# Tracked robot chassis kit for teaching

**Who and why**
- Technical schools and university labs teach mobile robotics with it. Students bolt on their own arm, camera or sensors and write the control software.
- They need a tracked robot chassis that carries real equipment and can be taken apart in class.

**Volume and price**
- 300 a year.
- A middle-priced product: cost matters, but it must survive years of students.

**Performance**
- Payload 20 kg, speed 0.3 m/s.
- Turns on the spot with the full payload, in short turns.
- 30 minutes of level driving per charge.
- Measures track travel to 1 mm or finer.
- Programmable over USB.

**Size and mass**
- At most 350 mm long, 340 mm wide and 120 mm high, to fit the lab lockers.
- At most 5.5 kg without payload.
- At least 8 mm free under the hull at full payload, for cables on the floor.

**Must fit**
- The labs' payload plates: 200 mm wide, with M4 screws in two rows of four, 63 mm pitch, rows 241 mm apart.
- The labs' chargers: for 12 V NiMH packs, 0.3 A, 5.5 x 2.1 mm barrel plug. It must charge while switched off.

**Use and care**
- Dry indoor floors: vinyl, wood, thin carpet; some dust.
- One switch stops both drives.
- A track can be changed with hand tools, without disturbing the motors.
- Bearings and fasteners come from standard metric ranges.

**Our shop**
- A small robot maker with sheet-metal, machining, printing and assembly benches, plus outside suppliers for castings, mouldings, coatings and electronics.

The designer's answer:

## What 25 kg does to a track that must turn

I size for 20 kg of payload on a 5 kg robot: 25 x 9.81 = 245 N. Driving straight is easy. Turning on the spot drags the tracks sideways, and that sets the drive.

The track middles are 251 mm apart and the drive pitch radius is 49.3 mm. If the load stands at a distance r ahead of and behind the centre, each drive needs about 0.6 x 245 x r / 0.251 x 0.0493 N m at a friction of 0.6.

| Question | Option | Result |
|---|---|---|
| Where the load stands | End wheels only, r = 102.5 mm | 3.0 N m a drive: stalls |
| | Spread evenly, mean r = 51 mm | 1.5 N m before rolling loss: close to stall |
| | **Two low road wheels a side, r = 21 mm** | **0.6 N m** |
| Where the motors lie | Both on one axle line | Needs 242 mm; the hull has 204 |
| | **At opposite corners** | **Fits, with direct drive** |
| What holds the wheels | Inner plate alone | Narrower, but one plate must keep every axle square |
| | **A plate on each side** | **Both axle ends held; screw heads add 3.2 mm a side** |

The road wheels are 38 mm in diameter and 42 mm apart, which leaves 4 mm between them. They stand 1 mm lower than the end wheels. I estimate that full payload sinks them 0.8 mm into the rubber, so under a centred load the end wheels should stay unloaded.

## Two gearmotors that don't fit end to end

From a side plate's inner face to its motor's tail is 121 mm. Two in line would need 242 mm. So one track is driven at the rear and the other at the front, and one set of running-gear pieces serves both sides, turned half a turn.

Each drive is a bought 12 V, 17 W coreless motor with a 64:1 planetary gearhead:

- Rated: 16 mN m x 64 x 0.7 = 0.7 N m. Peak: 38 mN m x 64 x 0.7 = 1.7 N m.
- Need in a fully loaded turn: 0.6 N m of scrub plus an estimated 0.2 to 0.3 of rolling loss. That is over the rating but about half the peak, so it suits short turns only. At a friction of 1 the need is 1.2 to 1.3 N m.
- Speed: 350 deg/s at 49.3 mm gives 0.30 m/s.
- Encoder: 12 x 64 = 768 pulses a wheel turn; 310 mm / 768 = 0.4 mm.

The gearhead only turns the wheel. A slit coupling joins it to an 8 mm shaft in two 608 bearings, centred 13 mm either side of the track's middle. Track tension and ground load go into the plates.

## Plates inside the track loop

The side plate is 5 mm thick, the outer plate 3 mm. Their 45 mm end radii lie inside the track's 48.4 mm inner radius, so the plates take almost no width beyond the 43 mm track. Three posts and two road axles a side have 7.98 mm spigots in 8 mm holes and dowel the plates together.

The end walls screw to the side plates through 3.8 mm holes. An M3 screw has 0.4 mm of play there, so the drive shaft finds its line in the coupling before the screws are tightened.

## Keeping the band on and tight

The track has 72 teeth of the T10 profile. With 31-tooth end wheels, the wheelbase is (72 - 31) x 10 / 2 = 205 mm. A V ridge runs in a groove in the drive wheel. The rims of idler and road wheels guide the ends of the teeth.

Each idler axle slides 4 mm either way. A jack screw at each end keeps it square while it tensions the track to 50 N.

## A hull that is also the payload mount

The 200 mm payload plate sets 204 mm between the side plates. Each end wall is a folded channel whose top flange takes one row of payload screws. Half the payload, 98 N, acts 8 mm from the wall's inner face: 98 x 8 / (204 x 2.5² / 6) = 3.7 MPa. The load then passes through the wall's four tab screws into the side plates, so the floor carries only motors, battery and board.

## Making 300 a year

At this volume I avoid moulds for the hull. Only the track needs one.

| Pieces | Material | Process and what it asks |
|---|---|---|
| Floor, end walls, motor brackets, strap | Aluminium 5052-H32 | Laser and brake; reliefs where flanges meet tabs |
| Side and outer plates | Aluminium 6061-T6 | Laser blank; bores and seats milled in one set-up |
| Posts, housings, wheels | Aluminium 6061-T6 | Turned; drive teeth milled, keyway broached |
| Tension blocks | Aluminium 6061-T6 | Milled from flat bar |
| Shafts, axles, spacers | Stainless steel 303 | Turned; drive shaft and idler axle ground between centres |
| Couplings | Aluminium 7075-T6 | Turned, drilled, slit |
| Tracks | Natural rubber on an aramid cord sleeve | Moulded on a toothed mandrel |
| Battery pad | Foam | Cut from sheet |
| Controller board | FR4 | Etched and populated |

Bought parts include gearmotors, sixteen shielded 608 bearings, keys, screws, clinch nuts, battery, switch, charging socket and USB socket.

## Power and wires

Ten AA NiMH cells give 12 V and 1.8 Ah. Plus runs through a 5 A fuse and the main switch to the board. The charging socket joins on the fused side of the switch, so the pack charges with the robot off. A diode and a 1 A fuse guard that lead.

No cable crosses a moving joint. Because the motors face opposite ways, one encoder cable needs a half turn.

A solid payload plate covers the board's USB port, so the front wall carries a type B panel socket, held by two M3 screws. Its 300 mm lead plugs into the port and reaches any part of the board, whose farthest corner is 181 mm away. The model shows the socket without its lead; the lead's run and tie are to be settled on the first robot.

## Building it and changing a track

1. Screw gearmotors, brackets and end walls to the floor.
2. Build up each side plate, enter its shaft in the coupling, then tighten the tab screws and the coupling's set screws.
3. Lay the track round its four wheels and slide all of them on together.
4. Fit the outer plate, tension the track and lock the idler axle.
5. Fit board, battery and harness, and plug the USB socket's lead into the board.

For a track change, take off the payload plate to reach the idler's nut inside the hull, slacken the idler and remove seven M4 screws. The outer plate then comes off with its bearing and tension block. The motor stays put.

## Against the brief

| Target | Verdict |
|---|---|
| 350 x 340 x 120 mm | Met: 312 x 300.4 x 108 mm, over the screw heads; 320 mm long with both idlers fully out |
| 5.5 kg | Met by estimate: 4.3 to 4.6 kg; to be weighed |
| 20 kg payload | Flange stress is low, 3.7 MPa against a yield of about 190 MPa; whole robot to be tested |
| 0.3 m/s | Met by gearing and controller setting; to be tested loaded |
| Turn on the spot, full payload | Within peak torque for short turns with a centred load; to be tested. Off-centre loads are open, see below |
| 30 minutes | 1.8 Ah / (2 x 1.4 A + 0.15 A for the board) = 37 minutes at rated motor current; to be tested |
| 1 mm travel | 0.4 mm a pulse; gear backlash and track slip come on top, to be tested |
| USB | Met: the panel socket in the front wall stays in reach under a solid payload plate, and its 300 mm lead spans the 181 mm to the board's farthest corner |
| 8 mm under the hull | 11.3 mm under the screw heads, about 10.5 after the estimated sink, and about 9 at the low end if an off-centre load tips the robot; to be tested |
| Payload plate | Met: 2 mm free each side; eight M4 nuts on the given pattern |
| Charger, charging when off | The 5.5 x 2.1 mm socket bypasses the switch. Not shown: that the labs' plugs have plus on the pin, and that their chargers sense the pack through the diode; to be settled before release |
| Dry floors, some dust | The 608 bearings are ordered with shields; no other seals; to be tested |
| One stop switch | Met: it breaks the plus lead that feeds both drives |
| Track change | Motors undisturbed; to be tried with hand tools |
| Standard bearings and fasteners | Met: 608 bearings, ISO screws in M3 and M4, M8 nuts |
| Years of students, taken apart in class | Not shown: wear of tracks, gearheads and the threads tapped in aluminium is to be worked out and tested; threads that wear need steel inserts |
| 300 a year, middle price | Processes suit the volume; not costed, which must be done before release |

Trade-offs I accept, except off-centre payloads, which stay open:

- **Long loaded turns.** They exceed the motor's rating, and its resettable 1.5 A fuse may open.
- **Off-centre payloads.** Once the centre of mass lies more than 21 mm ahead of or behind the middle, the robot tips by atan(1 / 81.5) = 0.7 degrees onto its end wheels, and turning then takes more torque. At full payload the estimated sink lets the end wheels touch from about 0.2 x 21² / (0.8 x 102.5) = 1.1 mm. The offset at which a turn stalls the drives must be worked out, and the labs asked whether they can keep within it.
- **Idler travel.** The plate ends are 3.4 mm inside the track. In the last 0.6 mm of the 4 mm inward travel the track's edges touch them. That end is for fitting only, not for driving.

design.py (build123d, millimetres) builds the pieces and their assembly, and ends with product, the parts list, where each made piece names the folder of its shop programs. Its other words: bodies: what moves as one, the first standing still; joins: how the copies of a body hold; joints: a tree, each at 0 in the pose drawn; couples: gears, screws, belts and cables; rolls: how it runs on the floor; cables: drawn only; order: each copy with the way it comes from, and how far; show: about six seconds of the product at work; along: threaded on before the wire is fixed; in_place: wound, tied or threaded where it sits; carries: the load of its use; yearly: how many are made in a year; spec: the ratings, loads, sizes and flows of such a product; drives: what moves each axis; tools: tool points with their payload; unit: two parts of one bought reducer or screw. Part 1 of 2:

FILE: design.py
"""Tracked mobile tank kit: an open aluminium hull between two rubber tracks, each driven by its own gearmotor.
x runs along the axles, y along the tracks, z up. The left running gear is the right one, turned half a turn about z."""
import math

from build123d import *


# Track and wheels: T10 timing profile (ISO 17396)
PITCH = 10
TRACK_TEETH = 72
WHEEL_TEETH = 31
PITCH_R = WHEEL_TEETH * PITCH / (2 * math.pi)
WHEELBASE = (TRACK_TEETH - WHEEL_TEETH) * PITCH / 2
WHEEL_R = 48.4
TRACK_R = 53.5
TRACK_W = 43
TRACK_X = 125.5
RIB_H, RIB_ROOT, RIB_TIP_R = 2.5, 5.6, 0.5
TOOTH_H, TOOTH_ROOT, TOOTH_FLANK, TOOTH_W = 2.5, 5.3, 20, 17  # a flat lane lies on each side of the teeth
CORD_T, CORD_MESH = 0.6, 4  # on the pitch line
NOSE_W, NOSE_APART = 1, 7  # grooves between the teeth, left by the mandrel's noses that carry the cord
RIDGE_H, RIDGE_ROOT, RIDGE_TIP = 3.5, 6, 3.6  # V guide inside the track
# Two road wheels a side stand lower than the end wheels by more than the rated load sinks them into the track (0.8).
# They carry the robot without rocking, and close together they scrub little in a turn
ROAD_Y, ROAD_DROP, ROAD_D, ROAD_W, ROAD_MOUTH = 21, 1, 38, 34, 25
ROAD_BELOW = WHEEL_R + ROAD_DROP - ROAD_D / 2
ROAD_AT = [(s * ROAD_Y, -ROAD_BELOW) for s in (1, -1)]
AXLE_Y, AXLE_Z = WHEELBASE / 2, TRACK_R + ROAD_DROP
WHEEL_W, RIM_BORE = 30, 84
GAP_TOP, GAP_DEPTH, GAP_FLANK, GAP_R = 6.8, 3, 25, 2.1
GROOVE_DEPTH, GROOVE_TOP, GROOVE_FLOOR = 4, 6.4, 3.6
WAIST_W = TOOTH_W + 1  # of the idlers and road wheels, whose rims guide the track by the ends of its teeth
WINDOWS, WINDOW_D, WINDOW_CIRCLE = 6, 24, 56
EDGE, SMALL_EDGE = 0.5, 0.3  # lead-in chamfers

# Hull
SHEET, BEND_R = 2.5, 2.5
HULL_W, HULL_L, HULL_H, HULL_Z = 204, 262, 66, 13
TOP_FLANGE = 17.5
LOW_FLANGE = 21
TAB_L, TAB_Z, RELIEF, RELIEF_DEPTH, RELIEF_R = 14.5, (24, 70), 2.5, 6.5, 1
TAB_SCREWS = [(121.5, 29), (121.5, 65)]  # y, z
ROW_PITCH = 63
ROW_X = [(k - 1.5) * ROW_PITCH for k in range(4)]
PAYLOAD_Y, FLOOR_SCREW_Y = 120.5, 116
FLOOR_W, FLOOR_L, FLOOR_CORNER = 202, 251, 2
FLOOR_UNDER = HULL_Z + SHEET
FLOOR_TOP = FLOOR_UNDER + SHEET
SWITCH_X, JACK_X, PANEL_Z = -72, -41.5, 53
SWITCH_CUT, JACK_HOLE = (19.2, 12.9), 8.2  # 21 x 15 snap-in rocker switch, M8 barrel socket
USB_X, USB_CUT, USB_SCREWS = -46, (12.4, 11.4), (-15, 15)  # in the front wall, before its half turn; the screws from the socket's middle

# Holes
M3_CLEAR, M4_CLEAR, M4_SINK = 3.4, 4.5, 9
COUNTERBORE_D, COUNTERBORE_DEPTH = 6.5, 3.4  # DIN 974 for M3: the idler axle's flange slides over the sunk heads of the block screws
TAB_HOLE = 3.8  # lets a side plate find its place 0.4 either way, by the drive shaft in its coupling
CLINCH = {3: (4.2, 6.3, 1.5), 4: (5.4, 7.9, 2)}  # self-clinching nuts: shank, body, height

# Side frames
SIDE_X, SIDE_T, PLATE_R = HULL_W / 2, 5, 45
PLATE_BELOW, PLATE_CORNER = AXLE_Z - FLOOR_UNDER, 10  # the plates end level with the floor, 9.4 to 10.4 above the lower run
OUTER_X, OUTER_T = 144, 3
JACK_WINDOW, JACK_WINDOW_R, JACK_WINDOW_AT = (30, 16), 3, (34 - AXLE_Y, 0)  # a ball-end driver reaches the outer jack screw
POST_D, POST_L = 12, OUTER_X - SIDE_X - SIDE_T
POSTS = [(41, -5), (-41, -5), (9, 29)]
TIE_HOLES = [*POSTS, *ROAD_AT]
PIN_HOLE, PIN_PLAY, PIN_SEAT = 8, 0.02, 2  # H7/f7: posts and road axles are spigoted into both plates and so dowel them together
TAKE_UP = 4  # travel of an idler axle each way
BLOCK_L, BLOCK_H, BLOCK_T = 26, 24, 8
BLOCK_SCREWS = [(u * 9.5, v * 8.5) for u in (1, -1) for v in (1, -1)]
AXLE_SLOT = 8.3
BLOCK_X = SIDE_X - BLOCK_T

# Bearings: 608, 8 x 22 x 7
SHAFT_D, BEARING_D, BEARING_W = 8, 22, 7
JOURNAL_D, SLIP_D = SHAFT_D + 0.005, SHAFT_D - 0.005  # k5 under a pressed inner ring, h6 under a clamped one
SEAT_D = BEARING_D - 0.01  # M6 in aluminium
SHOULDER_BORE, COLLAR_D = 18, 12  # each touches one ring only
HOUSING_D, HOUSING_H, SPIGOT_D, SPIGOT_H, SPIGOT_PLAY = 36, 9, 21, 3, 0.03
HOUSING_SCREWS = [(14.5 * math.cos(math.radians(a)), 14.5 * math.sin(math.radians(a))) for a in (180, 60, -60)]

# Drive shaft, along x
SHAFT_START = 91.5
INNER_BEARING_X = SIDE_X + SIDE_T + HOUSING_H - BEARING_W
OUTER_BEARING_X = OUTER_X - HOUSING_H
COLLAR_L, HUB_L, HUB_BORE, HUB_PLAY = 3, 13, 10, 0.02
FACE_D, COLLAR_STEP = 16, 1  # collars and spacers are this wide where they bear on aluminium, and step down to the bearing's ring
HUB_X = INNER_BEARING_X + BEARING_W + COLLAR_L
SHAFT_END = OUTER_BEARING_X + BEARING_W
END_GAP = 0.3  # the end screws clamp the stack, not the shaft's end
END_THREAD, END_HOLE = 11, 13  # M4
CENTRE_D, TAPPED_CENTRE_D, CENTRE_ANGLE = 3, 5, 60  # centre holes
KEY_W, KEY_L, KEY_SEAT, KEYWAY = 3, 10, 1.8, 1.4  # DIN 6885 A 3 x 3 x 10
FLAT, FLAT_L = 0.5, 8
SHORT_SPACER, SPACER_BORE = OUTER_BEARING_X - HUB_X - HUB_L, 8.1

# Idler axle, along x
AXLE_START, AXLE_THREAD_L = 84, 10.5
AXLE_FLANGE_L, SLOT_SHANK_D = 5, 8
NECK_D, NECK_L, NECK_FLATS = 12, 4.5, 8.1  # its flats slide in the side plate's slot and hold the axle against its nut
OUTER_BLOCK_X = OUTER_X - BLOCK_T  # a second tension block pushes the axle's outer end

# Idlers and road wheels: a bearing from each side against a shoulder, and a spacer as long as the shoulder between the inner rings
BEARINGS_APART, CENTRING_D = 6, SHOULDER_BORE - 1  # the spacer's middle keeps it on the axis until the axle is in
FREE_HUB_L = 2 * BEARING_W + BEARINGS_APART
IDLER_BEARING_X = OUTER_BLOCK_X - SHORT_SPACER - FREE_HUB_L
ROAD_BEARING_X = TRACK_X - FREE_HUB_L / 2
LONG_SPACER = OUTER_X - ROAD_BEARING_X - FREE_HUB_L

# Coupling
COUPLING_X, COUPLING_D, COUPLING_L = 73, 18, 27
SLITS, SLIT_W, SLIT_PITCH, BRIDGE = 6, 0.6, 2, 3
SET_SCREW_IN, SET_SCREW_L = 4.5, 5
DRIVE_TURN = [teeth * 360 / WHEEL_TEETH for teeth in (8, 4)]  # how the right and the left shaft stand

# Gearmotor, measured back from the gearhead's face
MOTOR_X = 63.5
MOTOR_SHAFT_D, MOTOR_SHAFT_L = 6, 18
PILOT_D, PILOT_H, PILOT_PLAY = 14, 2, 0.03  # h8 in the bracket's H7
FACE_SCREWS = [(13 * math.cos(math.radians(a)), 13 * math.sin(math.radians(a))) for a in (90, 210, 330)]
FACE_THREAD = 4.5
GEARHEAD_D, RING_D, RING_BORE = 35, 33, 26
FRONT_END, RING_END, REAR_END, CAN_END, CAP_END, ENCODER_END, TAIL_END = 5, 24, 27, 52, 60, 79, 82.5
CAN_D, CAP_D, ENCODER_W, ENCODER_UP = 30, 32, 33, 14
DISC_AT, ROTOR_SHAFT_D = 70, 3
ENCODER_PLUG, ENCODER_PLUG_AT = (9.5, 11, 5), (-13, -73.5)
MOTOR_TAB_AT, MOTOR_TAB_END = (54, 58), 19
GEAR_RATIO = 64

# Motor bracket
BRACKET_T, BRACKET_R, BRACKET_W, BRACKET_UP, BRACKET_CORNER, FOOT_L = 3, 3, 44, 17, 9, 27.5
FOOT_SCREWS = [(x, y) for y in (-17, 17) for x in (-22.5, -7.5)]  # from the gearhead's face and axis

# Battery: ten AA cells in two layers of five
CELL_D, PACK_W, PACK_CELLS = 14.5, 51, 5
PACK_L, PACK_H = PACK_CELLS * CELL_D, 2 * CELL_D
STRAP_X, PACK_Y = -52, -17
STRAP_T, STRAP_R, STRAP_W, STRAP_SPAN, STRAP_L, STRAP_SCREWS = 1.5, 1.5, 30, 57, 82, 70
PAD_Y, PAD_W, PAD_L, PAD_CORNER = -10, 44, 56, 3
PAD_T, PAD_SQUEEZED = 10, 6.2  # soft foam stuck to the floor presses the pack up into the strap; the thinnest cells still squeeze it 2.1
PACK_Z = FLOOR_TOP + PAD_SQUEEZED
STRAP_H = PAD_SQUEEZED + PACK_H + STRAP_T

# Controller board, from its middle
BOARD_AT, BOARD_W, BOARD_L, BOARD_T, BOARD_CORNER = (47, 1), 80, 90, 1.6, 4
BOARD_HOLES, BOARD_HOLE_D = [(32, 40), (26.5, -38.5), (-33, 40), (-35.5, -30)], 3.2
STANDOFF_L = 10
BOARD_Z = FLOOR_UNDER + STANDOFF_L
TERMINAL_PITCH, TERMINAL_Y, MOTOR_TERMINAL_X, SUPPLY_TERMINAL_X = 5, 39.5, -7.5, 12  # pin 1; the others lie toward -x
SOCKET_PITCH, ENCODER_SOCKETS = 2, [(-37, 7), (-26, 7)]  # pin 1; the others lie toward +x
FEED_SOCKETS = [(-36.5, -11), (-36.5, -17)]  # JST PH, as the encoder sockets
TAP_PITCH, TAP_SOCKETS = 2.5, [(-14.5, 8), (-14.5, 1)]  # JST XH, so that a jumper fits one way only

# Harness
PLUG_AT, PLUG_TURN, PLUG_L, PLUG_POLES = (-87, 35, 60), -15, 45, 6
FUSE_AT, FUSE_TURN, FUSE_L = (-54, 80, 57), 28, 36
FUSE_ENTRY_D, FUSE_CONTACT = 2, 11  # the leads are crimped to the contacts, this far from the middle
GUARD_D, GUARD_L, GUARD_IN, GUARD_CONTACT = 4, 15, 15, 3  # the sleeve behind the charging socket; how far from the panel it starts, how deep its leads go
TIE_W, TIE_T = 2.5, 0.9
BUNDLE_TIES = [(-19, 58, 37), (-20, 36, 35)]
LEAD_TIES = [((-7, -11, 29), 15), ((-57, 69, 47), 90), ((-3, 70, 39), 100), ((13, 77, 44), 275)]  # place, heading from y
FLAT_TIES = [((18, 25, 58), 0), ((11, -63, 69), -9), ((21.5, -6, 60), -8), ((10, 65, 66), 45), ((42, -6, 43), 200)]


def folded(path, t, r):
    """Section of a sheet folded at right angles along its middle line, with r inside each bend."""
    points = [Vector(*p) for p in path]
    ways = [(b - a).normalized() for a, b in zip(points, points[1:])]
    left = [Vector(-w.Y, w.X) * t / 2 for w in ways]
    shifts = [left[0], *(a + b for a, b in zip(left, left[1:])), left[-1]]
    turns = [a.cross(b).Z for a, b in zip(ways, ways[1:])]
    with BuildSketch() as section:
        Polygon(*[p - s for p, s in zip(points, shifts)], *[p + s for p, s in zip(points, shifts)][::-1], align=None)
        for point, shift, turn in zip(points[1:], shifts[1:], turns):
            for side in (1, -1):
                corner = section.vertices().sort_by_distance(point + shift * side)[0]
                fillet(corner, r if side * turn > 0 else r + t)
    return section.sketch


def turned(profile):
    """Half section of a round piece from (diameter, z) corners, to revolve about z."""
    with BuildSketch(Plane.XZ) as section:
        Polygon(*[(d / 2, z) for d, z in profile], align=None)
    return section.sketch


def rod(d, z0, z1):
    return turned([(0, z0), (d, z0), (d, z1), (0, z1)])


def tube(d, bore, z0, z1):
    return turned([(bore, z0), (d, z0), (d, z1), (bore, z1)])


def circles(part, d, *heights):
    """The round edges of diameter d at these heights."""
    return [e for e in part.edges().filter_by(GeomType.CIRCLE) if abs(2 * e.radius - d) < 1e-3 and any(abs(e.center().Z - z) < 1e-3 for z in heights)]


# ---------------------------------------------------------------- hull

FLOOR_NUTS = [(x, s * FLOOR_SCREW_Y) for s in (1, -1) for x in ROW_X]
FOOT_HOLES = [(MOTOR_X + x, AXLE_Y + y) for x, y in FOOT_SCREWS]
STRAP_HOLES = [(STRAP_X + s * STRAP_SCREWS / 2, 0) for s in (1, -1)]
STANDOFFS = [(BOARD_AT[0] + x, BOARD_AT[1] + y) for x, y in BOARD_HOLES]


def make_floor():
    with BuildPart() as floor:
        with BuildSketch():
            RectangleRounded(FLOOR_W, FLOOR_L, FLOOR_CORNER)
        extrude(amount=SHEET)
        with Locations(*FLOOR_NUTS, *STANDOFFS):
            Hole(CLINCH[3][0] / 2)
        with Locations(*[(s * x, s * y) for s in (1, -1) for x, y in FOOT_HOLES], *STRAP_HOLES):
            Hole(M3_CLEAR / 2)
    return floor.part


def end_wall():
    """A channel with a tab at each end. Its outside lies at y = 0, its underside at z = 0."""
    mid, back = SHEET / 2, HULL_L / 2
    tab_low, tab_high = (z - HULL_Z for z in TAB_Z)
    with BuildPart() as wall:
        channel = folded([(-LOW_FLANGE, mid), (-mid, mid), (-mid, HULL_H - mid), (-TOP_FLANGE, HULL_H - mid)], SHEET, BEND_R)
        extrude(Plane.YZ * channel, amount=HULL_W / 2, both=True)
        with BuildSketch(Plane.XZ):
            with Locations(*[(s * HULL_W / 2, z) for s in (1, -1) for z in (tab_low - RELIEF / 2, tab_high + RELIEF / 2)]):
                RectangleRounded(2 * RELIEF_DEPTH, RELIEF, RELIEF_R)
            with Locations(*[(s * HULL_W / 2, (tab_low + tab_high) / 2) for s in (1, -1)]):
                Rectangle(2 * (SHEET + BEND_R), tab_high - tab_low)
        extrude(amount=SHEET, mode=Mode.SUBTRACT)
        tab_x = HULL_W / 2 - mid
        tabs = folded([(tab_x, -TAB_L), (tab_x, -mid), (-tab_x, -mid), (-tab_x, -TAB_L)], SHEET, BEND_R)
        extrude(Plane.XY.offset(tab_low) * tabs, amount=tab_high - tab_low)
        with Locations(*[(x, PAYLOAD_Y - back, HULL_H) for x in ROW_X]):
            Hole(CLINCH[4][0] / 2, SHEET)
        with Locations(*[(x, FLOOR_SCREW_Y - back, SHEET) for x in ROW_X], *[(x, y - back, SHEET) for x, y in FOOT_HOLES[2:]]):
            Hole(M3_CLEAR / 2, SHEET)
        with BuildSketch(Plane.YZ):
            with Locations(*[(y - back, z - HULL_Z) for y, z in TAB_SCREWS]):
                Circle(CLINCH[3][0] / 2)
        extrude(amount=HULL_W / 2, both=True, mode=Mode.SUBTRACT)
    return wall.part


def make_front_wall():
    """The end wall, with an opening for the USB socket and holes for its screws."""
    blank = end_wall()
    with BuildPart() as wall:
        add(blank)
        with BuildSketch(Plane.XZ):
            with Locations((USB_X, PANEL_Z - HULL_Z)):
                Rectangle(*USB_CUT)
            with Locations(*[(USB_X + x, PANEL_Z - HULL_Z) for x in USB_SCREWS]):
                Circle(M3_CLEAR / 2)
        extrude(amount=SHEET, mode=Mode.SUBTRACT)
    return wall.part


def make_rear_wall():
    """The end wall, with openings for the main switch and the charging socket."""
    blank = end_wall()
    with BuildPart() as wall:
        add(blank)
        with BuildSketch(Plane.XZ):
            with Locations((SWITCH_X, PANEL_Z - HULL_Z)):
                Rectangle(*SWITCH_CUT)
            with Locations((JACK_X, PANEL_Z - HULL_Z)):
                Circle(JACK_HOLE / 2)
        extrude(amount=SHEET, mode=Mode.SUBTRACT)
    return wall.part


# ---------------------------------------------------------------- side frames: x toward the drive, y up, z outward

DRIVE_HOLES = [(AXLE_Y + x, y) for x, y in HOUSING_SCREWS]
BLOCK_HOLES = [(x - AXLE_Y, y) for x, y in BLOCK_SCREWS]
TAB_HOLES = [(s * y, z - AXLE_Z) for s in (1, -1) for y, z in TAB_SCREWS]


SIDE_SLOT, OUTER_SLOT = (2 * TAKE_UP + NECK_D - 3, AXLE_SLOT), (2 * TAKE_UP, M4_CLEAR)  # between centres, width


def frame_plate(t, slot):
    with BuildPart() as plate:
        with BuildSketch() as outline:
            SlotCenterToCenter(WHEELBASE, 2 * PLATE_R)
            split(bisect_by=Plane.XZ.offset(PLATE_BELOW), keep=Keep.BOTTOM)
            fillet(outline.vertices().group_by(Axis.Y)[0], PLATE_CORNER)
            with Locations((-AXLE_Y, 0)):
                SlotCenterToCenter(*slot, mode=Mode.SUBTRACT)
        extrude(amount=t)
        with Locations((AXLE_Y, 0)):
            Hole(SPIGOT_D / 2)
        with Locations(*DRIVE_HOLES, *BLOCK_HOLES):
            Hole(M3_CLEAR / 2)
    return plate.part


def make_side_plate():
    blank = frame_plate(SIDE_T, SIDE_SLOT)
    with BuildPart() as plate:
        add(blank)
        with Locations(*TAB_HOLES):
            Hole(TAB_HOLE / 2)
        with Locations(*[(x, y, SIDE_T) for x, y in BLOCK_HOLES]):
            Hole(COUNTERBORE_D / 2, COUNTERBORE_DEPTH)
        with Locations(*[(x, y, SIDE_T) for x, y in TIE_HOLES]):
            Hole(PIN_HOLE / 2, PIN_SEAT)
        with Locations(*[Plane((x, y, 0), z_dir=(0, 0, -1)) for x, y in TIE_HOLES]):
            CounterSinkHole(M4_CLEAR / 2, M4_SINK / 2, SIDE_T, 90)
        chamfer(circles(plate, PIN_HOLE, SIDE_T) + circles(plate, SPIGOT_D, SIDE_T), SMALL_EDGE)
    return plate.part


def make_outer_plate():
    blank = frame_plate(OUTER_T, OUTER_SLOT)
    with BuildPart() as plate:
        add(blank)
        with BuildSketch():
            with Locations(JACK_WINDOW_AT):
                RectangleRounded(*JACK_WINDOW, JACK_WINDOW_R)
        extrude(amount=OUTER_T, mode=Mode.SUBTRACT)
        with Locations(*TIE_HOLES):
            Hole(PIN_HOLE / 2)
        chamfer(circles(plate, PIN_HOLE, 0) + circles(plate, SPIGOT_D, 0), SMALL_EDGE)
    return plate.part


def centre_depth(d):
    return d / 2 / math.tan(math.radians(CENTRE_ANGLE / 2))


def spindle(profile, both_ends=False):
    """A shaft from its (diameter, z) corners, with a centre hole in each end, and M4 in the outer end or in both."""
    start, end, near = profile[0][1], profile[-1][1], TAPPED_CENTRE_D if both_ends else CENTRE_D
    with BuildPart() as body:
        revolve(turned([(0, start + centre_depth(near)), (near, start), *profile, (TAPPED_CENTRE_D, end), (0, end - centre_depth(TAPPED_CENTRE_D))]), Axis.Z)
        with Locations(*[(0, 0, z) for z in ((start, end) if both_ends else (end,))]):
            Hole(4 / 2, END_THREAD)
            Hole(3.3 / 2, END_HOLE)
    return body.part


def post_profile(length):
    """(diameter, z) from the side plate's outer face: a spigot, a body of that length, and a pin that ends in the outer plate."""
    d, start, end = PIN_HOLE - PIN_PLAY, END_GAP - PIN_SEAT, POST_L + OUTER_T - END_GAP
    return [(d - 2 * SMALL_EDGE, start), (d, start + SMALL_EDGE), (d, 0), (POST_D, 0), (POST_D, length), (d, length), (d, end - EDGE), (d - 2 * EDGE, end)]


ROAD_COLLAR_L = ROAD_BEARING_X - SIDE_X - SIDE_T


def make_post():
    return spindle(post_profile(POST_L), both_ends=True)


def make_road_axle():
    return spindle(post_profile(ROAD_COLLAR_L), both_ends=True)


SHORT_SPACER_PROFILE = [(FACE_D, 0), (FACE_D, SHORT_SPACER - COLLAR_STEP), (COLLAR_D, SHORT_SPACER - COLLAR_STEP), (COLLAR_D, SHORT_SPACER)]
LONG_SPACER_PROFILE = [(COLLAR_D, 0), (COLLAR_D, LONG_SPACER)]
BEARING_SPACER_PROFILE = [(COLLAR_D, 0), (COLLAR_D, COLLAR_STEP), (CENTRING_D, COLLAR_STEP), (CENTRING_D, BEARINGS_APART - COLLAR_STEP),
                          (COLLAR_D, BEARINGS_APART - COLLAR_STEP), (COLLAR_D, BEARINGS_APART)]


def spacer(profile):
    length = profile[-1][1]
    with BuildPart() as ring:
        revolve(turned([(SPACER_BORE, 0), *profile, (SPACER_BORE, length)]), Axis.Z)
        chamfer(circles(ring, *profile[0]) + circles(ring, *profile[-1]) + circles(ring, SPACER_BORE, 0, length), SMALL_EDGE)
    return ring.part


def make_short_spacer():
    return spacer(SHORT_SPACER_PROFILE)


def make_long_spacer():
    return spacer(LONG_SPACER_PROFILE)


def make_bearing_spacer():
    return spacer(BEARING_SPACER_PROFILE)


def make_bearing_housing():
    spigot, seat = SPIGOT_D - SPIGOT_PLAY, HOUSING_H - BEARING_W
    with BuildPart() as housing:
        revolve(turned([(SHOULDER_BORE, -SPIGOT_H), (spigot, -SPIGOT_H), (spigot, 0), (HOUSING_D, 0), (HOUSING_D, HOUSING_H),
                        (SEAT_D, HOUSING_H), (SEAT_D, seat), (SHOULDER_BORE, seat)]), Axis.Z)
        chamfer(circles(housing, SEAT_D, HOUSING_H) + circles(housing, HOUSING_D, HOUSING_H) + circles(housing, spigot, -SPIGOT_H), EDGE)
        with Locations(*HOUSING_SCREWS):
            Hole(3 / 2)
    return housing.part


def make_tension_block():
    with BuildPart() as block:
        with BuildSketch():
            Rectangle(BLOCK_L, BLOCK_H)
            SlotCenterToCenter(2 * TAKE_UP, AXLE_SLOT, mode=Mode.SUBTRACT)
        extrude(amount=BLOCK_T)
        with Locations(*BLOCK_SCREWS):
            Hole(3 / 2)
        with Locations(Plane.YZ.offset(BLOCK_L / 2) * Pos(0, BLOCK_T / 2)):
            Hole(3 / 2, BLOCK_L / 2)
    return block.part


# ---------------------------------------------------------------- running gear

def tooth_gap():
    """One T10 gap, opening toward +x."""
    lean = math.tan(math.radians(GAP_FLANK))
    floor = GAP_TOP / 2 - GAP_DEPTH * lean
    with BuildSketch() as gap:
        Polygon((WHEEL_R - GAP_DEPTH, -floor), (WHEEL_R + 1, -GAP_TOP / 2 - lean), (WHEEL_R + 1, GAP_TOP / 2 + lean), (WHEEL_R - GAP_DEPTH, floor), align=None)
        fillet(gap.vertices().group_by(Axis.X)[0], GAP_R)
    return gap.sketch


def wheel(hub, channel):
    """A rim on a spoked web; z = 0 is the middle of the track. hub: the web's faces; channel: widths at the top and floor of the groove round the rim."""
    d, half, root = 2 * WHEEL_R, WHEEL_W / 2, 2 * (WHEEL_R - GROOVE_DEPTH)
    top, floor = (width / 2 for width in channel)
    with BuildPart() as body:
        revolve(turned([(0, hub[0]), (RIM_BORE, hub[0]), (RIM_BORE, -half), (d, -half), (d, -top), (root, -floor),
                        (root, floor), (d, top), (d, half), (RIM_BORE, half), (RIM_BORE, hub[1]), (0, hub[1])]), Axis.Z)
        chamfer(circles(body, d, -half, half) + circles(body, RIM_BORE, -half, half), EDGE)
        with PolarLocations(WINDOW_CIRCLE / 2, WINDOWS):
            Hole(WINDOW_D / 2)
    return body.part


DRIVE_HUB = (HUB_X - TRACK_X, HUB_X + HUB_L - TRACK_X)
IDLER_HUB, ROAD_HUB = ((x - TRACK_X, x + FREE_HUB_L - TRACK_X) for x in (IDLER_BEARING_X, ROAD_BEARING_X))


def make_drive_wheel():
    blank, gap = wheel(DRIVE_HUB, (GROOVE_TOP, GROOVE_FLOOR)), tooth_gap()
    with BuildPart() as drive:
        add(blank)
        with BuildSketch():
            with PolarLocations(0, WHEEL_TEETH):
                add(gap)
        extrude(amount=WHEEL_W / 2, both=True, mode=Mode.SUBTRACT)
        Hole(HUB_BORE / 2)
        chamfer(circles(drive, HUB_BORE, *DRIVE_HUB), SMALL_EDGE)
        Box(HUB_BORE / 2 + KEYWAY, KEY_W, WHEEL_W, align=(Align.MIN, Align.CENTER, Align.CENTER), mode=Mode.SUBTRACT)
    return drive.part


def free_wheel(blank, d, hub):
    """A plain wheel of diameter d, bored from each face of its hub for a bearing."""
    with BuildPart() as free:
        add(blank)
        Hole(SHOULDER_BORE / 2)
        with Locations(*[(0, 0, z) for z in hub]):
            Hole(SEAT_D / 2, BEARING_W)
        chamfer(circles(free, SEAT_D, *hub), SMALL_EDGE)
        chamfer(circles(free, d, -WAIST_W / 2, WAIST_W / 2), EDGE)
    return free.part


def make_idler_wheel():
    return free_wheel(wheel(IDLER_HUB, (WAIST_W, WAIST_W)), 2 * WHEEL_R, IDLER_HUB)


def make_road_wheel():
    half, waist, root = ROAD_W / 2, WAIST_W / 2, ROAD_D - 2 * GROOVE_DEPTH
    side = [(0, ROAD_HUB[1]), (ROAD_MOUTH, ROAD_HUB[1]), (ROAD_MOUTH, half), (ROAD_D, half), (ROAD_D, waist), (root, waist)]
    with BuildPart() as roller:
        revolve(turned([(d, -z) for d, z in side] + side[::-1]), Axis.Z)
        chamfer(circles(roller, ROAD_D, -half, half), EDGE)
    return free_wheel(roller.part, ROAD_D, ROAD_HUB)


def track_legs(r):
    """The loop at radius r round the end wheels, from the top of the idler: each straight, with the radius and the angle of the bend after it."""
    smaller, apart = WHEEL_R - ROAD_D / 2, math.hypot(AXLE_Y - ROAD_Y, ROAD_BELOW)
    slope = math.degrees(math.asin(ROAD_BELOW / apart) - math.asin(smaller / apart))
    run = math.sqrt(apart ** 2 - smaller ** 2)
    return [(WHEELBASE, r, 180 - slope), (run, r - smaller, slope), (2 * ROAD_Y, r - smaller, slope), (run, r, 180 - slope)]


def track_loop(r):
    at, heading = Vector(-AXLE_Y, r), Vector(1, 0)
    with BuildLine() as loop:
        for run, radius, angle in track_legs(r):
            bend = JernArc(Line(at, at + heading * run) @ 1, heading, radius, -angle)
            at, heading = bend @ 1, bend % 1
    return loop.wire()


def track_station(s, r):
    """The place at radius r after s mm of pitch line from the middle of the upper run, with y pointing outward."""
    place, s = Pos(-AXLE_Y, PITCH_R), (s + AXLE_Y) % (TRACK_TEETH * PITCH)
    for run, radius, angle in track_legs(PITCH_R):
        wrap = min(math.degrees(max(s - run, 0) / radius), angle)
        place *= Pos(min(s, run), -radius) * Rot(0, 0, -wrap) * Pos(0, radius)
        s = max(s - run - math.radians(angle) * radius, 0)
    return place * Pos(0, r - PITCH_R)


def track_band(inner, outer):
    return Face(track_loop(outer)) - Face(track_loop(inner))


def lug(root, height):
    """A rib or tooth, standing on y = 0 and sunk 1 into the band."""
    lean = math.tan(math.radians(TOOTH_FLANK))
    with BuildSketch() as shape:
        Polygon((-root / 2 - lean, -1), (root / 2 + lean, -1), (root / 2 - height * lean, height), (height * lean - root / 2, height), align=None)
        fillet(shape.vertices().group_by(Axis.Y)[-1], RIB_TIP_R)
    return shape.sketch


def make_track_cord():
    """The turns of the tension cord are drawn as one layer, and the gaps that the rubber flows through as a window at each tooth"""
    layer = track_band(PITCH_R - CORD_T / 2, PITCH_R + CORD_T / 2)
    with BuildPart() as cord:
        extrude(layer, amount=TRACK_W / 2, both=True)
        with Locations(*[track_station(k * PITCH, PITCH_R) for k in range(TRACK_TEETH)]):
            Box(CORD_MESH, 3 * CORD_T, CORD_MESH, mode=Mode.SUBTRACT)
    return cord.part


def make_track():
    """Natural rubber round the cord."""
    cord, back = make_track_cord(), TRACK_R - RIB_H
    rib, tooth, band, loop = lug(RIB_ROOT, RIB_H), lug(TOOTH_ROOT, TOOTH_H), track_band(WHEEL_R, back), track_loop(WHEEL_R)
    with BuildPart() as track:
        with BuildSketch(Plane.XY.offset(-TRACK_W / 2)):
            add(band)
            with Locations(*[track_station(k * PITCH, back) for k in range(TRACK_TEETH)]):
                add(rib)
        extrude(amount=TRACK_W)
        with BuildSketch():
            with Locations(*[track_station(k * PITCH, WHEEL_R) for k in range(TRACK_TEETH)]):
                add(tooth, rotation=180)
        extrude(amount=TOOTH_W / 2, both=True)
        with BuildSketch(Plane.YZ.offset(-AXLE_Y)):
            Polygon((WHEEL_R - RIDGE_H, -RIDGE_TIP / 2), (WHEEL_R, -RIDGE_ROOT / 2), (WHEEL_R + 1, -RIDGE_ROOT / 2),
                    (WHEEL_R + 1, RIDGE_ROOT / 2), (WHEEL_R, RIDGE_ROOT / 2), (WHEEL_R - RIDGE_H, RIDGE_TIP / 2), align=None)
        sweep(path=loop)
        with Locations(*[track_station((k + 0.5) * PITCH, PITCH_R) for k in range(TRACK_TEETH)]):
            with Locations(*[(0, 0, s * (NOSE_APART + TRACK_W) / 2) for s in (1, -1)]):
                Box(NOSE_W, TOOTH_H, TRACK_W, align=(Align.CENTER, Align.MAX, Align.CENTER), mode=Mode.SUBTRACT)
        add(cord, mode=Mode.SUBTRACT)
    return track.part


def drive_shaft_profile(stock=0):
    """(diameter, z) from the coupling's end outward; stock is left on the ground seats."""
    collar, hub, end = HUB_X - COLLAR_L - SHAFT_START, HUB_X - SHAFT_START, SHAFT_END - END_GAP - SHAFT_START
    d, seat, slip, step = JOURNAL_D + stock, HUB_BORE - HUB_PLAY + stock, SLIP_D + stock, hub + HUB_L - END_GAP
    return [(d - 2 * EDGE, 0), (d, EDGE), (d, collar), (COLLAR_D, collar), (COLLAR_D, collar + COLLAR_STEP), (FACE_D, collar + COLLAR_STEP),
            (FACE_D, hub), (seat, hub), (seat, step - SMALL_EDGE), (seat - 2 * SMALL_EDGE, step), (slip, step), (slip, end - EDGE), (slip - 2 * EDGE, end)]


KEY_AT = HUB_X + HUB_L / 2 - END_GAP / 2


def make_drive_shaft():
    blank = spindle(drive_shaft_profile())
    with BuildPart() as shaft:
        add(blank)
        with BuildSketch(Plane.YZ.offset(HUB_BORE / 2 - KEY_SEAT)):
            with Locations((0, KEY_AT - SHAFT_START)):
                SlotOverall(KEY_L, KEY_W, rotation=90)
        extrude(amount=KEY_W, mode=Mode.SUBTRACT)
        with Locations((SHAFT_D / 2 - FLAT, 0, 0)):
            Box(SHAFT_D, SHAFT_D, FLAT_L, align=(Align.MIN, Align.CENTER, Align.MIN), mode=Mode.SUBTRACT)
    return shaft.part


FLANGE_AT = SIDE_X + SIDE_T - AXLE_START


def idler_axle_profile(stock=0):
    """(diameter, z) from the M8 end outward; stock is left on the ground seat."""
    neck, collar, seat, end = FLANGE_AT - NECK_L, FLANGE_AT + AXLE_FLANGE_L, IDLER_BEARING_X - AXLE_START, OUTER_X - END_GAP - AXLE_START
    d = SLIP_D + stock
    return [(SLOT_SHANK_D - 2, 0), (SLOT_SHANK_D, 1), (SLOT_SHANK_D, neck), (NECK_D - 2 * EDGE, neck), (NECK_D, neck + EDGE), (NECK_D, FLANGE_AT),
            (FACE_D, FLANGE_AT), (FACE_D, collar), (COLLAR_D, collar), (COLLAR_D, seat), (d, seat), (d, end - EDGE), (d - 2 * EDGE, end)]


def make_idler_axle():
    blank = spindle(idler_axle_profile())
    with BuildPart() as axle:
        add(blank)
        with Locations((0, 0, FLANGE_AT)):
            with PolarLocations(NECK_FLATS / 2, 2, start_angle=90):
                Box(NECK_D, NECK_D, NECK_L, align=(Align.MIN, Align.CENTER, Align.MAX), mode=Mode.SUBTRACT)
    return axle.part


SLIT_Z = [COUPLING_L / 2 + (k - (SLITS - 1) / 2) * SLIT_PITCH for k in range(SLITS)]
SET_SCREWS = [(z, a) for z in (SET_SCREW_IN, COUPLING_L - SET_SCREW_IN) for a in (0, 90)]
BORE_PLAY = 0.03


def make_coupling():
    """Slit coupling, 6 to 8 mm: each slit leaves two bridges, a quarter turn on from the last."""
    small, large = MOTOR_SHAFT_D + BORE_PLAY, SHAFT_D + BORE_PLAY
    step = SLIT_Z[0]
    with BuildPart() as coupling:
        section = turned([(small, 0), (COUPLING_D, 0), (COUPLING_D, COUPLING_L), (large, COUPLING_L), (large, step), (small, step)])
        revolve(Rot(0, 0, 225) * section, Axis.Z)
        chamfer(circles(coupling, COUPLING_D, 0, COUPLING_L) + circles(coupling, small, 0) + circles(coupling, large, COUPLING_L), EDGE)
        for k, z in enumerate(SLIT_Z):
            with Locations((0, 0, z)):
                with PolarLocations(BRIDGE / 2, 2, start_angle=90 * k):
                    Box(COUPLING_D, 2 * COUPLING_D, SLIT_W, align=(Align.MIN, Align.CENTER, Align.CENTER), mode=Mode.SUBTRACT)
        with Locations(*[Pos(0, 0, z) * Rot(0, 0, a) * Rot(0, 90, 0) for z, a in SET_SCREWS]):
            Cylinder(4 / 2, COUPLING_D, align=(Align.CENTER, Align.CENTER, Align.MIN), mode=Mode.SUBTRACT)
    return coupling.part


def make_motor_bracket():
    """An angle whose inner face lies at x = 0 and whose foot stands on z = 0."""
    mid, height = BRACKET_T / 2, AXLE_Z - FLOOR_TOP
    with BuildPart() as bracket:
        extrude(Plane.XZ * folded([(-FOOT_L, mid), (mid, mid), (mid, height + BRACKET_UP)], BRACKET_T, BRACKET_R), amount=BRACKET_W / 2, both=True)
        fillet(bracket.edges().filter_by(Axis.X).group_by(Axis.Z)[-1], BRACKET_CORNER)
        with Locations(*[(x, y, BRACKET_T) for x, y in FOOT_SCREWS]):
            Hole(CLINCH[3][0] / 2, BRACKET_T)
        with Locations(Plane.YZ.offset(BRACKET_T) * Pos(0, height)):
            with Locations(*FACE_SCREWS):
                Hole(M3_CLEAR / 2, BRACKET_T)
        with Locations(Plane((0, 0, height), z_dir=(-1, 0, 0))):
            CounterSinkHole(PILOT_D / 2, PILOT_D / 2 + SMALL_EDGE, BRACKET_T, 90)
    return bracket.part


# ---------------------------------------------------------------- supply and control

def make_battery_strap():
    mid = STRAP_T / 2
    half = [(STRAP_L / 2, mid), (STRAP_SPAN / 2 - mid, mid), (STRAP_SPAN / 2 - mid, STRAP_H - mid)]
    with BuildPart() as strap:
        extrude(Plane.XZ * folded(half + [(-x, z) for x, z in half[::-1]], STRAP_T, STRAP_R), amount=STRAP_W / 2, both=True)
        with GridLocations(STRAP_SCREWS, 0, 2, 1):
            Hole(CLINCH[3][0] / 2)
    return strap.part


def make_battery_pad():
    with BuildPart() as pad:
        with BuildSketch():
            RectangleRounded(PAD_W, PAD_L, PAD_CORNER)
        extrude(amount=PAD_T)
    return pad.part


def make_controller_board():
    with BuildPart() as board:
        with BuildSketch():
            RectangleRounded(BOARD_W, BOARD_L, BOARD_CORNER)
        extrude(amount=BOARD_T)
        with Locations(*BOARD_HOLES):
            Hole(BOARD_HOLE_D / 2)
    return board.part


# ---------------------------------------------------------------- bought gearmotor: x toward the end wall, y up, z outward

def make_gearhead_front():
    with BuildPart() as front:
        revolve(rod(GEARHEAD_D - 1, -FRONT_END, 0), Axis.Z)
        chamfer(circles(front, GEARHEAD_D - 1, 0), 1)
        revolve(rod(PILOT_D - PILOT_PLAY, 0, PILOT_H), Axis.Z)
        chamfer(circles(front, PILOT_D - PILOT_PLAY, PILOT_H), SMALL_EDGE)
        Hole((MOTOR_SHAFT_D + 0.06) / 2)
        with Locations(*FACE_SCREWS):
            Hole(3 / 2, FACE_THREAD)
    return front.part


def make_gearhead_ring():
    """Ring gear with three ribs for the tie screws; its teeth are left out"""
    with BuildPart() as ring:
        with BuildSketch(Plane.XY.offset(-RING_END)):
            Circle(RING_D / 2)
            with PolarLocations(RING_D / 2 - 1, 3, start_angle=30):
                RectangleRounded(4.5, 9, 1)
            Circle(RING_BORE / 2, mode=Mode.SUBTRACT)
        extrude(amount=RING_END - FRONT_END)
    return ring.part


def make_gearhead_rear():
    with BuildPart() as rear:
        revolve(tube(GEARHEAD_D, 9, -REAR_END, -RING_END), Axis.Z)
        chamfer(circles(rear, GEARHEAD_D, -REAR_END, -RING_END), 0.3)
    return rear.part


def make_gearhead_output():
    """Output shaft with the three 4:1 planet stages, drawn as one and without teeth"""
    stage, carrier, planet, sun = 6, 2, 9.4, 6.4
    with BuildPart() as output:
        revolve(rod(MOTOR_SHAFT_D, -RING_END + stage, MOTOR_SHAFT_L), Axis.Z)
        chamfer(circles(output, MOTOR_SHAFT_D, MOTOR_SHAFT_L), EDGE)
        for k in range(3):
            top = -FRONT_END - 0.5 - k * stage
            revolve(rod(RING_BORE - 2, top - carrier, top), Axis.Z)
            with BuildSketch(Plane.XY.offset(top - carrier)):
                with PolarLocations((sun + planet) / 2 + 0.2, 3, start_angle=40 * k):
                    Circle(planet / 2)
            extrude(amount=carrier - stage)
        with Locations((MOTOR_SHAFT_D / 2 - FLAT, 0, MOTOR_SHAFT_L)):
            Box(MOTOR_SHAFT_D, MOTOR_SHAFT_D, FLAT_L + 1, align=(Align.MIN, Align.CENTER, Align.MAX), mode=Mode.SUBTRACT)
    return output.part


def make_motor_stator():
    """The can, and the magnet that stands inside the winding."""
    bore = ROTOR_SHAFT_D + 0.06
    with BuildPart() as stator:
        revolve(turned([(bore, -REAR_END), (CAN_D, -REAR_END), (CAN_D, -CAN_END), (21, -CAN_END), (21, -REAR_END - 2), (8, -REAR_END - 2),
                        (8, -REAR_END - 4), (17, -REAR_END - 4), (17, -CAN_END + 2), (bore, -CAN_END + 2)]), Axis.Z)
        with BuildSketch(Plane.XY.offset(-CAN_END)):
            with PolarLocations(CAN_D / 2, 2, start_angle=132, angular_range=40):
                Circle(1.2)
        extrude(amount=CAN_END - REAR_END - 2, mode=Mode.SUBTRACT)
    return stator.part


def make_motor_rotor():
    """Sun pinion, shaft, self-supporting winding, commutator and 12-slot code disc."""
    with BuildPart() as rotor:
        revolve(rod(ROTOR_SHAFT_D, -TAIL_END, -RING_END), Axis.Z)
        revolve(rod(6.4, -RING_END - 1, -RING_END + 4), Axis.Z)
        revolve(turned([(0, -CAN_END - 5), (6, -CAN_END - 5), (6, -CAN_END - 1), (20.4, -CAN_END - 1), (20.4, -REAR_END - 3),
                        (17.6, -REAR_END - 3), (17.6, -CAN_END + 1), (0, -CAN_END + 1)]), Axis.Z)
        revolve(rod(4.5, -TAIL_END, -DISC_AT), Axis.Z)
        with BuildSketch(Plane.XY.offset(-DISC_AT)):
            Circle(11)
            with PolarLocations(9, 12):
                Rectangle(2.5, 2.2, mode=Mode.SUBTRACT)
        extrude(amount=0.8)
    return rotor.part


def make_motor_cap():
    """Brush cap with the two solder tags and the arms that carry the encoder."""
    with BuildPart() as cap:
        revolve(rod(CAP_D, -CAP_END, -CAN_END), Axis.Z)
        revolve(rod(22, -CAP_END + 2, -CAN_END), Axis.Z, mode=Mode.SUBTRACT)
        Hole((ROTOR_SHAFT_D + 0.06) / 2, CAP_END)
        with Locations(*[(x, ENCODER_UP, -CAP_END + 2) for x in (-13, 13)]):
            Box(5, 9, 8, align=(Align.CENTER, Align.MAX, Align.MAX))
        with Locations(*[(0, -MOTOR_TAB_END, -z) for z in MOTOR_TAB_AT]):
            Box(2.8, 4, 0.8, align=(Align.CENTER, Align.MIN, Align.CENTER))
    return cap.part


def make_encoder_board():
    """Two light gates straddle the code disc."""
    top = ENCODER_UP + BOARD_T
    with BuildPart() as board:
        with Locations((0, ENCODER_UP, -CAP_END)):
            Box(ENCODER_W, BOARD_T, ENCODER_END - CAP_END, align=(Align.CENTER, Align.MIN, Align.MAX))
        with Locations(*[(x, ENCODER_UP, 0.4 - DISC_AT + z) for x in (-3.5, 3.5) for z in (-2.5, 2.5)]):
            Box(4, 7, 2.5, align=(Align.CENTER, Align.MAX, Align.CENTER))
        with Locations(*[(x, top, -CAP_END - z) for x in (-4, 0, 4, 8) for z in (6, 13)]):
            Box(1.3, 0.6, 2, align=(Align.CENTER, Align.MIN, Align.CENTER))
        with Locations(*[(x, top, -CAP_END - 3.5) for x in (-13, 13)]):
            Cylinder(1.8, 1.2, rotation=(-90, 0, 0), align=(Align.CENTER, Align.CENTER, Align.MIN))
    return board.part


def make_encoder_plug():
    """Keyed four-pole plug in its side-entry socket, JST PH."""
    length, width, height = ENCODER_PLUG
    with BuildPart() as plug:
        with Locations((ENCODER_PLUG_AT[0], ENCODER_UP + BOARD_T, ENCODER_PLUG_AT[1])):
            Box(length, height, width, align=(Align.CENTER, Align.MIN, Align.CENTER))
            with Locations((-1.5, height, 0)):
                Box(0.5, 1.5, width, mode=Mode.SUBTRACT)
            with Locations((-length / 2, height, 0)):
                Box(6, 1, 4, mode=Mode.SUBTRACT)
    return plug.part


# ---------------------------------------------------------------- other bought parts

def make_battery():
    with BuildPart() as pack:
        with BuildSketch(Plane.YZ):
            with Locations((0, PACK_H / 2)):
                Rectangle(PACK_L - CELL_D, PACK_H - 3)
                Rectangle(PACK_L - 3, PACK_H - CELL_D)
                with GridLocations(CELL_D, CELL_D, PACK_CELLS, 2):
                    Circle(CELL_D / 2)
            fillet([v for v in vertices() if abs(abs(v.Y - PACK_H / 2) - (PACK_H - 3) / 2) < 1e-3 or abs(abs(v.X) - (PACK_L - 3) / 2) < 1e-3], 6)
        extrude(amount=PACK_W / 2, both=True)
        fillet([e for f in pack.faces().filter_by(Axis.X) for e in f.edges()], 2)
    return pack.part


def make_battery_plug():
    """Tamiya two-pole plug and socket, latched; it lies along y."""
    with BuildPart() as plug:
        Box(8, PLUG_L, 13)
        with Locations((0, -3, 0)):
            Box(9.5, 20, 14.5)
        fillet(plug.edges().filter_by(Axis.Y), 1.5)
        with Locations((-7, 11, 0)):
            Box(2, 22, 6)
        with Locations((-5, 14, 0)):
            Box(3, 3, 6)
        with Locations((-5.5, 1.5, 0)):
            Box(2, 3, 4)
    return plug.part


def make_fuse_holder():
    """In-line holder of a 5 x 20 fuse; it lies along x."""
    with BuildPart() as holder:
        Box(FUSE_L, 9, 9)
        with Locations((-FUSE_L / 4, 0, 0)):
            Box(FUSE_L / 2, 10.5, 10.5)
        fillet(holder.edges().filter_by(Axis.X), 1.5)
        with Locations(*[Plane((s * FUSE_L / 2, 0, 0), z_dir=(s, 0, 0)) for s in (1, -1)]):
            Hole(FUSE_ENTRY_D / 2, FUSE_L / 2 - FUSE_CONTACT)
    return holder.part


def cable_tie(width, height):
    """A closed tie round a bundle that runs along y."""
    with BuildPart() as tie:
        with BuildSketch(Plane.XZ):
            RectangleRounded(width + 2 * TIE_T, height + 2 * TIE_T, height / 2 + TIE_T - 0.1)
            RectangleRounded(width, height, height / 2 - 0.1, mode=Mode.SUBTRACT)
        extrude(amount=TIE_W / 2, both=True)
        with Locations((-width / 2 - 2.2, 0, 0)):
            Box(4, 4.5, 4)
        fillet(tie.edges().filter_by(Axis.Z).group_by(Axis.X)[0], 1)
    return tie.part


def make_switch():
    with BuildPart() as switch:
        Box(21, 15, 2, align=(Align.CENTER, Align.CENTER, Align.MIN))
        Box(19, 12.7, 11, align=(Align.CENTER, Align.CENTER, Align.MAX))
        with BuildSketch(Plane.XZ):
            Polygon((-8.3, 2), (8.3, 2), (8.3, 5), (0, 3.3), (-8.3, 3), align=None)
        extrude(amount=5, both=True)
        with Locations(*[(x, 0, -11) for x in (-3.5, 3.5)]):
            Box(0.8, 4.8, 6, align=(Align.CENTER, Align.CENTER, Align.MAX))
    return switch.part


def make_charging_socket():
    with BuildPart() as socket:
        revolve(turned([(0, -13), (6.5, -13), (6.5, -8), (8, -8), (8, 0), (10, 0), (10, 2), (5.6, 2), (5.6, -7), (2.1, -7), (2.1, 1), (0, 1)]), Axis.Z)
    return socket.part


def make_usb_socket():
    """Type B panel socket with a tapped ear on each side; z = 0 lies against the inside of the wall. Its lead is left out"""
    with BuildPart() as usb:
        Box(39, 14, 6, align=(Align.CENTER, Align.CENTER, Align.MAX))
        Box(16, 14, 22, align=(Align.CENTER, Align.CENTER, Align.MAX))
        Box(12, 11, SHEET, align=(Align.CENTER, Align.CENTER, Align.MIN))
        with Locations((0, 0, SHEET)):
            Box(8.5, 7.8, 9, align=(Align.CENTER, Align.CENTER, Align.MAX), mode=Mode.SUBTRACT)
        with Locations((0, 0, SHEET - 9)):
            Box(5.6, 3.2, 8, align=(Align.CENTER, Align.CENTER, Align.MIN))
        with Locations(*[(x, 0, 0) for x in USB_SCREWS]):
            Hole(3 / 2, FACE_THREAD)
    return usb.part


def screw(d, length, head, key):
    """head: (diameter, z) corners above the shank; key: its hexagon socket, across flats."""
    top = head[-1][1]
    with BuildPart() as body:
        revolve(turned([(0, -length), (d - 0.7, -length), (d, 0.35 - length), *head, (0, top)]), Axis.Z)
        with BuildSketch(Plane.XY.offset(top)):
            RegularPolygon(key / 2, 6, major_radius=False)
        extrude(amount=-0.35 * d, mode=Mode.SUBTRACT)
    return body.part


def cap_screw(d, length):
    head, key = {3: (5.5, 2.5), 4: (7, 3)}[d]
    return screw(d, length, [(d, 0), (head, 0), (head, d - 0.3), (head - 0.6, d)], key)


def button_screw(d, length):
    head, high, key = {3: (5.7, 1.65, 2), 4: (7.6, 2.2, 2.5)}[d]
    return screw(d, length, [(d, 0), (head, 0), (head, 0.3), (0.85 * head, 0.6 * high), (0.55 * head, high)], key)


def countersunk_screw(d, length):
    head, key = {4: (8.96, 2.5)}[d]
    return screw(d, length, [(d, (d - head) / 2), (head, 0)], key)


def nut(d, flats, height):
    with BuildPart() as body:
        with BuildSketch():
            RegularPolygon(flats / 2, 6, major_radius=False)
        extrude(amount=height)
        revolve(turned([(d, 0), (flats, 0), (1.2 * flats, 0.06 * flats), (1.2 * flats, height - 0.06 * flats), (flats, height), (d, height)]), Axis.Z, mode=Mode.INTERSECT)
    return body.part


def round_part(profile):
    with BuildPart() as body:
        revolve(turned(profile), Axis.Z)
    return body.part


def washer(d, bore, t):
    return round_part([(bore, 0), (d, 0), (d, t), (bore, t)])


def clinch_nut(d):
    shank, body, height = CLINCH[d]
    return round_part([(d, -0.9), (shank, -0.9), (shank, 0), (body, 0), (body, height), (d, height)])


def make_outer_ring():
    return round_part([(17.5, 0), (BEARING_D, 0), (BEARING_D, BEARING_W), (17.5, BEARING_W), (17.5, BEARING_W - 0.3), (12.6, BEARING_W - 0.3), (12.6, 0.3), (17.5, 0.3)])


def make_key():
    with BuildPart() as key:
        with BuildSketch(Plane.YZ):
            SlotOverall(KEY_L, KEY_W, rotation=90)
        extrude(amount=KEY_W)
    return key.part


def make_charge_guard():
    """A diode and a fuse in line, in their sleeve."""
    with BuildPart() as guard:
        revolve(rod(GUARD_D, -GUARD_L, 0), Axis.Z)
        fillet(circles(guard, GUARD_D, -GUARD_L, 0), 0.6)
        with Locations((0, 0, 0), (0, 0, -GUARD_L)):
            Hole(FUSE_ENTRY_D / 2, GUARD_CONTACT)
    return guard.part

# ---------------------------------------------------------------- places

HALVES = [Rot(0, 0, 0), Rot(0, 0, 180)]  # the right side with the rear wall, the left side with the front wall
FLIP = Rot(180, 0, 0)


def across(x, y=0, up=0):
    """On the right side, at the axles' height: z points outward, x toward the drive."""
    return Pos(x, y, AXLE_Z + up) * Plane.YZ.location


def both(*places):
    return [half * place for half in HALVES for place in places]


def on_shaft(x, *places):
    """Places on both drive shafts, which turn with the key and the flats."""
    return [half * across(x, AXLE_Y) * Rot(0, 0, turn) * place for half, turn in zip(HALVES, DRIVE_TURN) for place in places or [Pos()]]


def on_panel(x, depth=0):
    return Pos(x, HULL_L / 2 - depth, PANEL_Z) * Rot(-90, 0, 0)


def set_screw_place(z, angle, shaft_d):
    return Pos(0, 0, z) * Rot(0, 0, angle) * Pos(shaft_d / 2 - (0 if angle else FLAT) + SET_SCREW_L, 0, 0) * Rot(0, 90, 0)


FREE_HUBS = [across(IDLER_BEARING_X, -AXLE_Y), *[across(ROAD_BEARING_X, *at) for at in ROAD_AT]]
BLOCKS = [across(x, -AXLE_Y) for x in (BLOCK_X, OUTER_BLOCK_X)]
MOTORS = both(across(MOTOR_X, AXLE_Y))
WALL = Pos(0, HULL_L / 2, HULL_Z)
PLUG = Pos(PLUG_AT) * Rot(0, 0, PLUG_TURN)
FUSE = Pos(FUSE_AT) * Rot(0, 0, FUSE_TURN)
GUARD = on_panel(JACK_X - 1.5, GUARD_IN)
BOARD = Pos(*BOARD_AT, BOARD_Z)

if __name__ == "__main__":
    m3_nut, m4_nut = clinch_nut(3), clinch_nut(4)
    inner_ring, outer_ring = washer(12.5, SHAFT_D, BEARING_W), make_outer_ring()
    m3x6, m3x8, m3x10, m4x10 = button_screw(3, 6), button_screw(3, 8), button_screw(3, 10), button_screw(4, 10)
    tab_screw, block_screw, frame_screw, jack_screw = cap_screw(3, 10), cap_screw(3, 10), cap_screw(3, 12), cap_screw(3, 20)
    set_screw = screw(4, SET_SCREW_L, [(4, 0)], 2)
    end_washer = washer(12, 4.3, 1)
    free_bearings = both(*[hub * Pos(0, 0, z) for hub in FREE_HUBS for z in (0, FREE_HUB_L - BEARING_W)])

    def copies(piece, places):
        return [place * piece for place in places]

    assembly = Compound(children=[
        Pos(0, 0, FLOOR_UNDER) * make_floor(),  # Floor-1
        WALL * make_rear_wall(),  # Rear wall-1
        HALVES[1] * WALL * make_front_wall(),  # Front wall-1
        *copies(make_side_plate(), both(across(SIDE_X))),  # Side plate
        *copies(make_outer_plate(), both(across(OUTER_X))),  # Outer plate
        *copies(make_post(), both(*[across(SIDE_X + SIDE_T, *p) for p in POSTS])),  # Post
        *copies(make_bearing_housing(), both(across(SIDE_X + SIDE_T, AXLE_Y), across(OUTER_X, AXLE_Y) * FLIP)),  # Bearing housing
        *copies(make_tension_block(), both(*BLOCKS)),  # Tension block
        *copies(make_track(), both(across(TRACK_X))),  # Track
        *copies(make_track_cord(), both(across(TRACK_X))),  # Track cord
        *copies(make_drive_wheel(), on_shaft(TRACK_X)),  # Drive wheel
        *copies(make_idler_wheel(), both(across(TRACK_X, -AXLE_Y))),  # Idler wheel
        *copies(make_road_wheel(), both(*[across(TRACK_X, *at) for at in ROAD_AT])),  # Road wheel
        *copies(make_road_axle(), both(*[across(SIDE_X + SIDE_T, *at) for at in ROAD_AT])),  # Road axle
        *copies(make_drive_shaft(), on_shaft(SHAFT_START)),  # Drive shaft
        *copies(make_idler_axle(), both(across(AXLE_START, -AXLE_Y))),  # Idler axle
        *copies(make_short_spacer(), on_shaft(HUB_X + HUB_L) + both(across(OUTER_BLOCK_X, -AXLE_Y) * FLIP)),  # Short spacer
        *copies(make_long_spacer(), both(*[across(OUTER_X - LONG_SPACER, *at) for at in ROAD_AT])),  # Long spacer
        *copies(make_bearing_spacer(), both(*[hub * Pos(0, 0, BEARING_W) for hub in FREE_HUBS])),  # Bearing spacer
        *copies(make_coupling(), on_shaft(COUPLING_X)),  # Coupling
        *copies(make_motor_bracket(), both(Pos(MOTOR_X, AXLE_Y, FLOOR_TOP))),  # Motor bracket
        Pos(STRAP_X, 0, FLOOR_TOP) * make_battery_strap(),  # Battery strap-1
        Pos(STRAP_X, PAD_Y, FLOOR_TOP) * make_battery_pad(),  # Battery pad-1
        BOARD * make_controller_board(),  # Controller board-1
        *copies(make_gearhead_front(), MOTORS),  # Gearhead front
        *copies(make_gearhead_ring(), MOTORS),  # Gearhead ring
        *copies(make_gearhead_rear(), MOTORS),  # Gearhead rear
        *copies(make_gearhead_output(), on_shaft(MOTOR_X)),  # Gearhead output
        *copies(make_motor_stator(), MOTORS),  # Motor stator
        *copies(make_motor_rotor(), MOTORS),  # Motor rotor
        *copies(make_motor_cap(), MOTORS),  # Motor cap
        *copies(make_encoder_board(), MOTORS),  # Encoder board
        *copies(make_encoder_plug(), MOTORS),  # Encoder plug
        Pos(STRAP_X, PACK_Y, PACK_Z) * make_battery(),  # Battery-1
        PLUG * make_battery_plug(),  # Battery plug-1
        FUSE * make_fuse_holder(),  # Fuse holder-1
        on_panel(SWITCH_X) * make_switch(),  # Main switch-1
        on_panel(JACK_X) * make_charging_socket(),  # Charging socket-1
        on_panel(JACK_X, SHEET + 4) * nut(8, 13, 4),  # Socket nut-1
        GUARD * make_charge_guard(),  # Charge guard-1
        HALVES[1] * on_panel(USB_X, SHEET) * make_usb_socket(),  # USB socket-1
        *copies(m3x6, [HALVES[1] * on_panel(USB_X + x) for x in USB_SCREWS]),  # USB screw
        *copies(cable_tie(10.5, 5), [Pos(p) for p in BUNDLE_TIES]),  # Bundle tie
        *copies(cable_tie(7, 5), [Pos(p) * Rot(0, 0, a) for p, a in LEAD_TIES]),  # Lead tie
        *copies(cable_tie(6, 2.2), [Pos(p) * Rot(0, 0, a + 180) for p, a in FLAT_TIES]),  # Flat cable tie
        *copies(inner_ring, on_shaft(0, Pos(0, 0, INNER_BEARING_X), Pos(0, 0, OUTER_BEARING_X))),  # Inner ring
        *copies(outer_ring, both(across(INNER_BEARING_X, AXLE_Y), across(OUTER_BEARING_X, AXLE_Y))),  # Outer ring
        *copies(inner_ring, free_bearings),  # Inner ring
        *copies(outer_ring, free_bearings),  # Outer ring
        *copies(make_key(), on_shaft(KEY_AT, Pos(HUB_BORE / 2 - KEY_SEAT, 0, 0))),  # Key
        *copies(set_screw, on_shaft(COUPLING_X, *[set_screw_place(z, a, MOTOR_SHAFT_D if z < COUPLING_L / 2 else SHAFT_D) for z, a in SET_SCREWS])),  # Set screw
        *copies(end_washer, on_shaft(SHAFT_END) + both(*[across(OUTER_X + OUTER_T, *p) for p in [(-AXLE_Y, 0), *TIE_HOLES]])),  # End washer
        *copies(m4x10, on_shaft(SHAFT_END + 1)),  # Shaft screw
        *copies(button_screw(4, 12), both(across(OUTER_X + OUTER_T + 1, -AXLE_Y))),  # Axle screw
        *copies(washer(16, 8.4, 1.6), both(across(BLOCK_X, -AXLE_Y) * FLIP)),  # Axle washer
        *copies(nut(8, 13, 6.8), both(across(BLOCK_X - 1.6, -AXLE_Y) * FLIP)),  # Axle nut
        *copies(jack_screw, both(*[block * Pos(SLOT_SHANK_D / 2 + 20, 0, BLOCK_T / 2) * Rot(0, 90, 0) for block in BLOCKS])),  # Jack screw
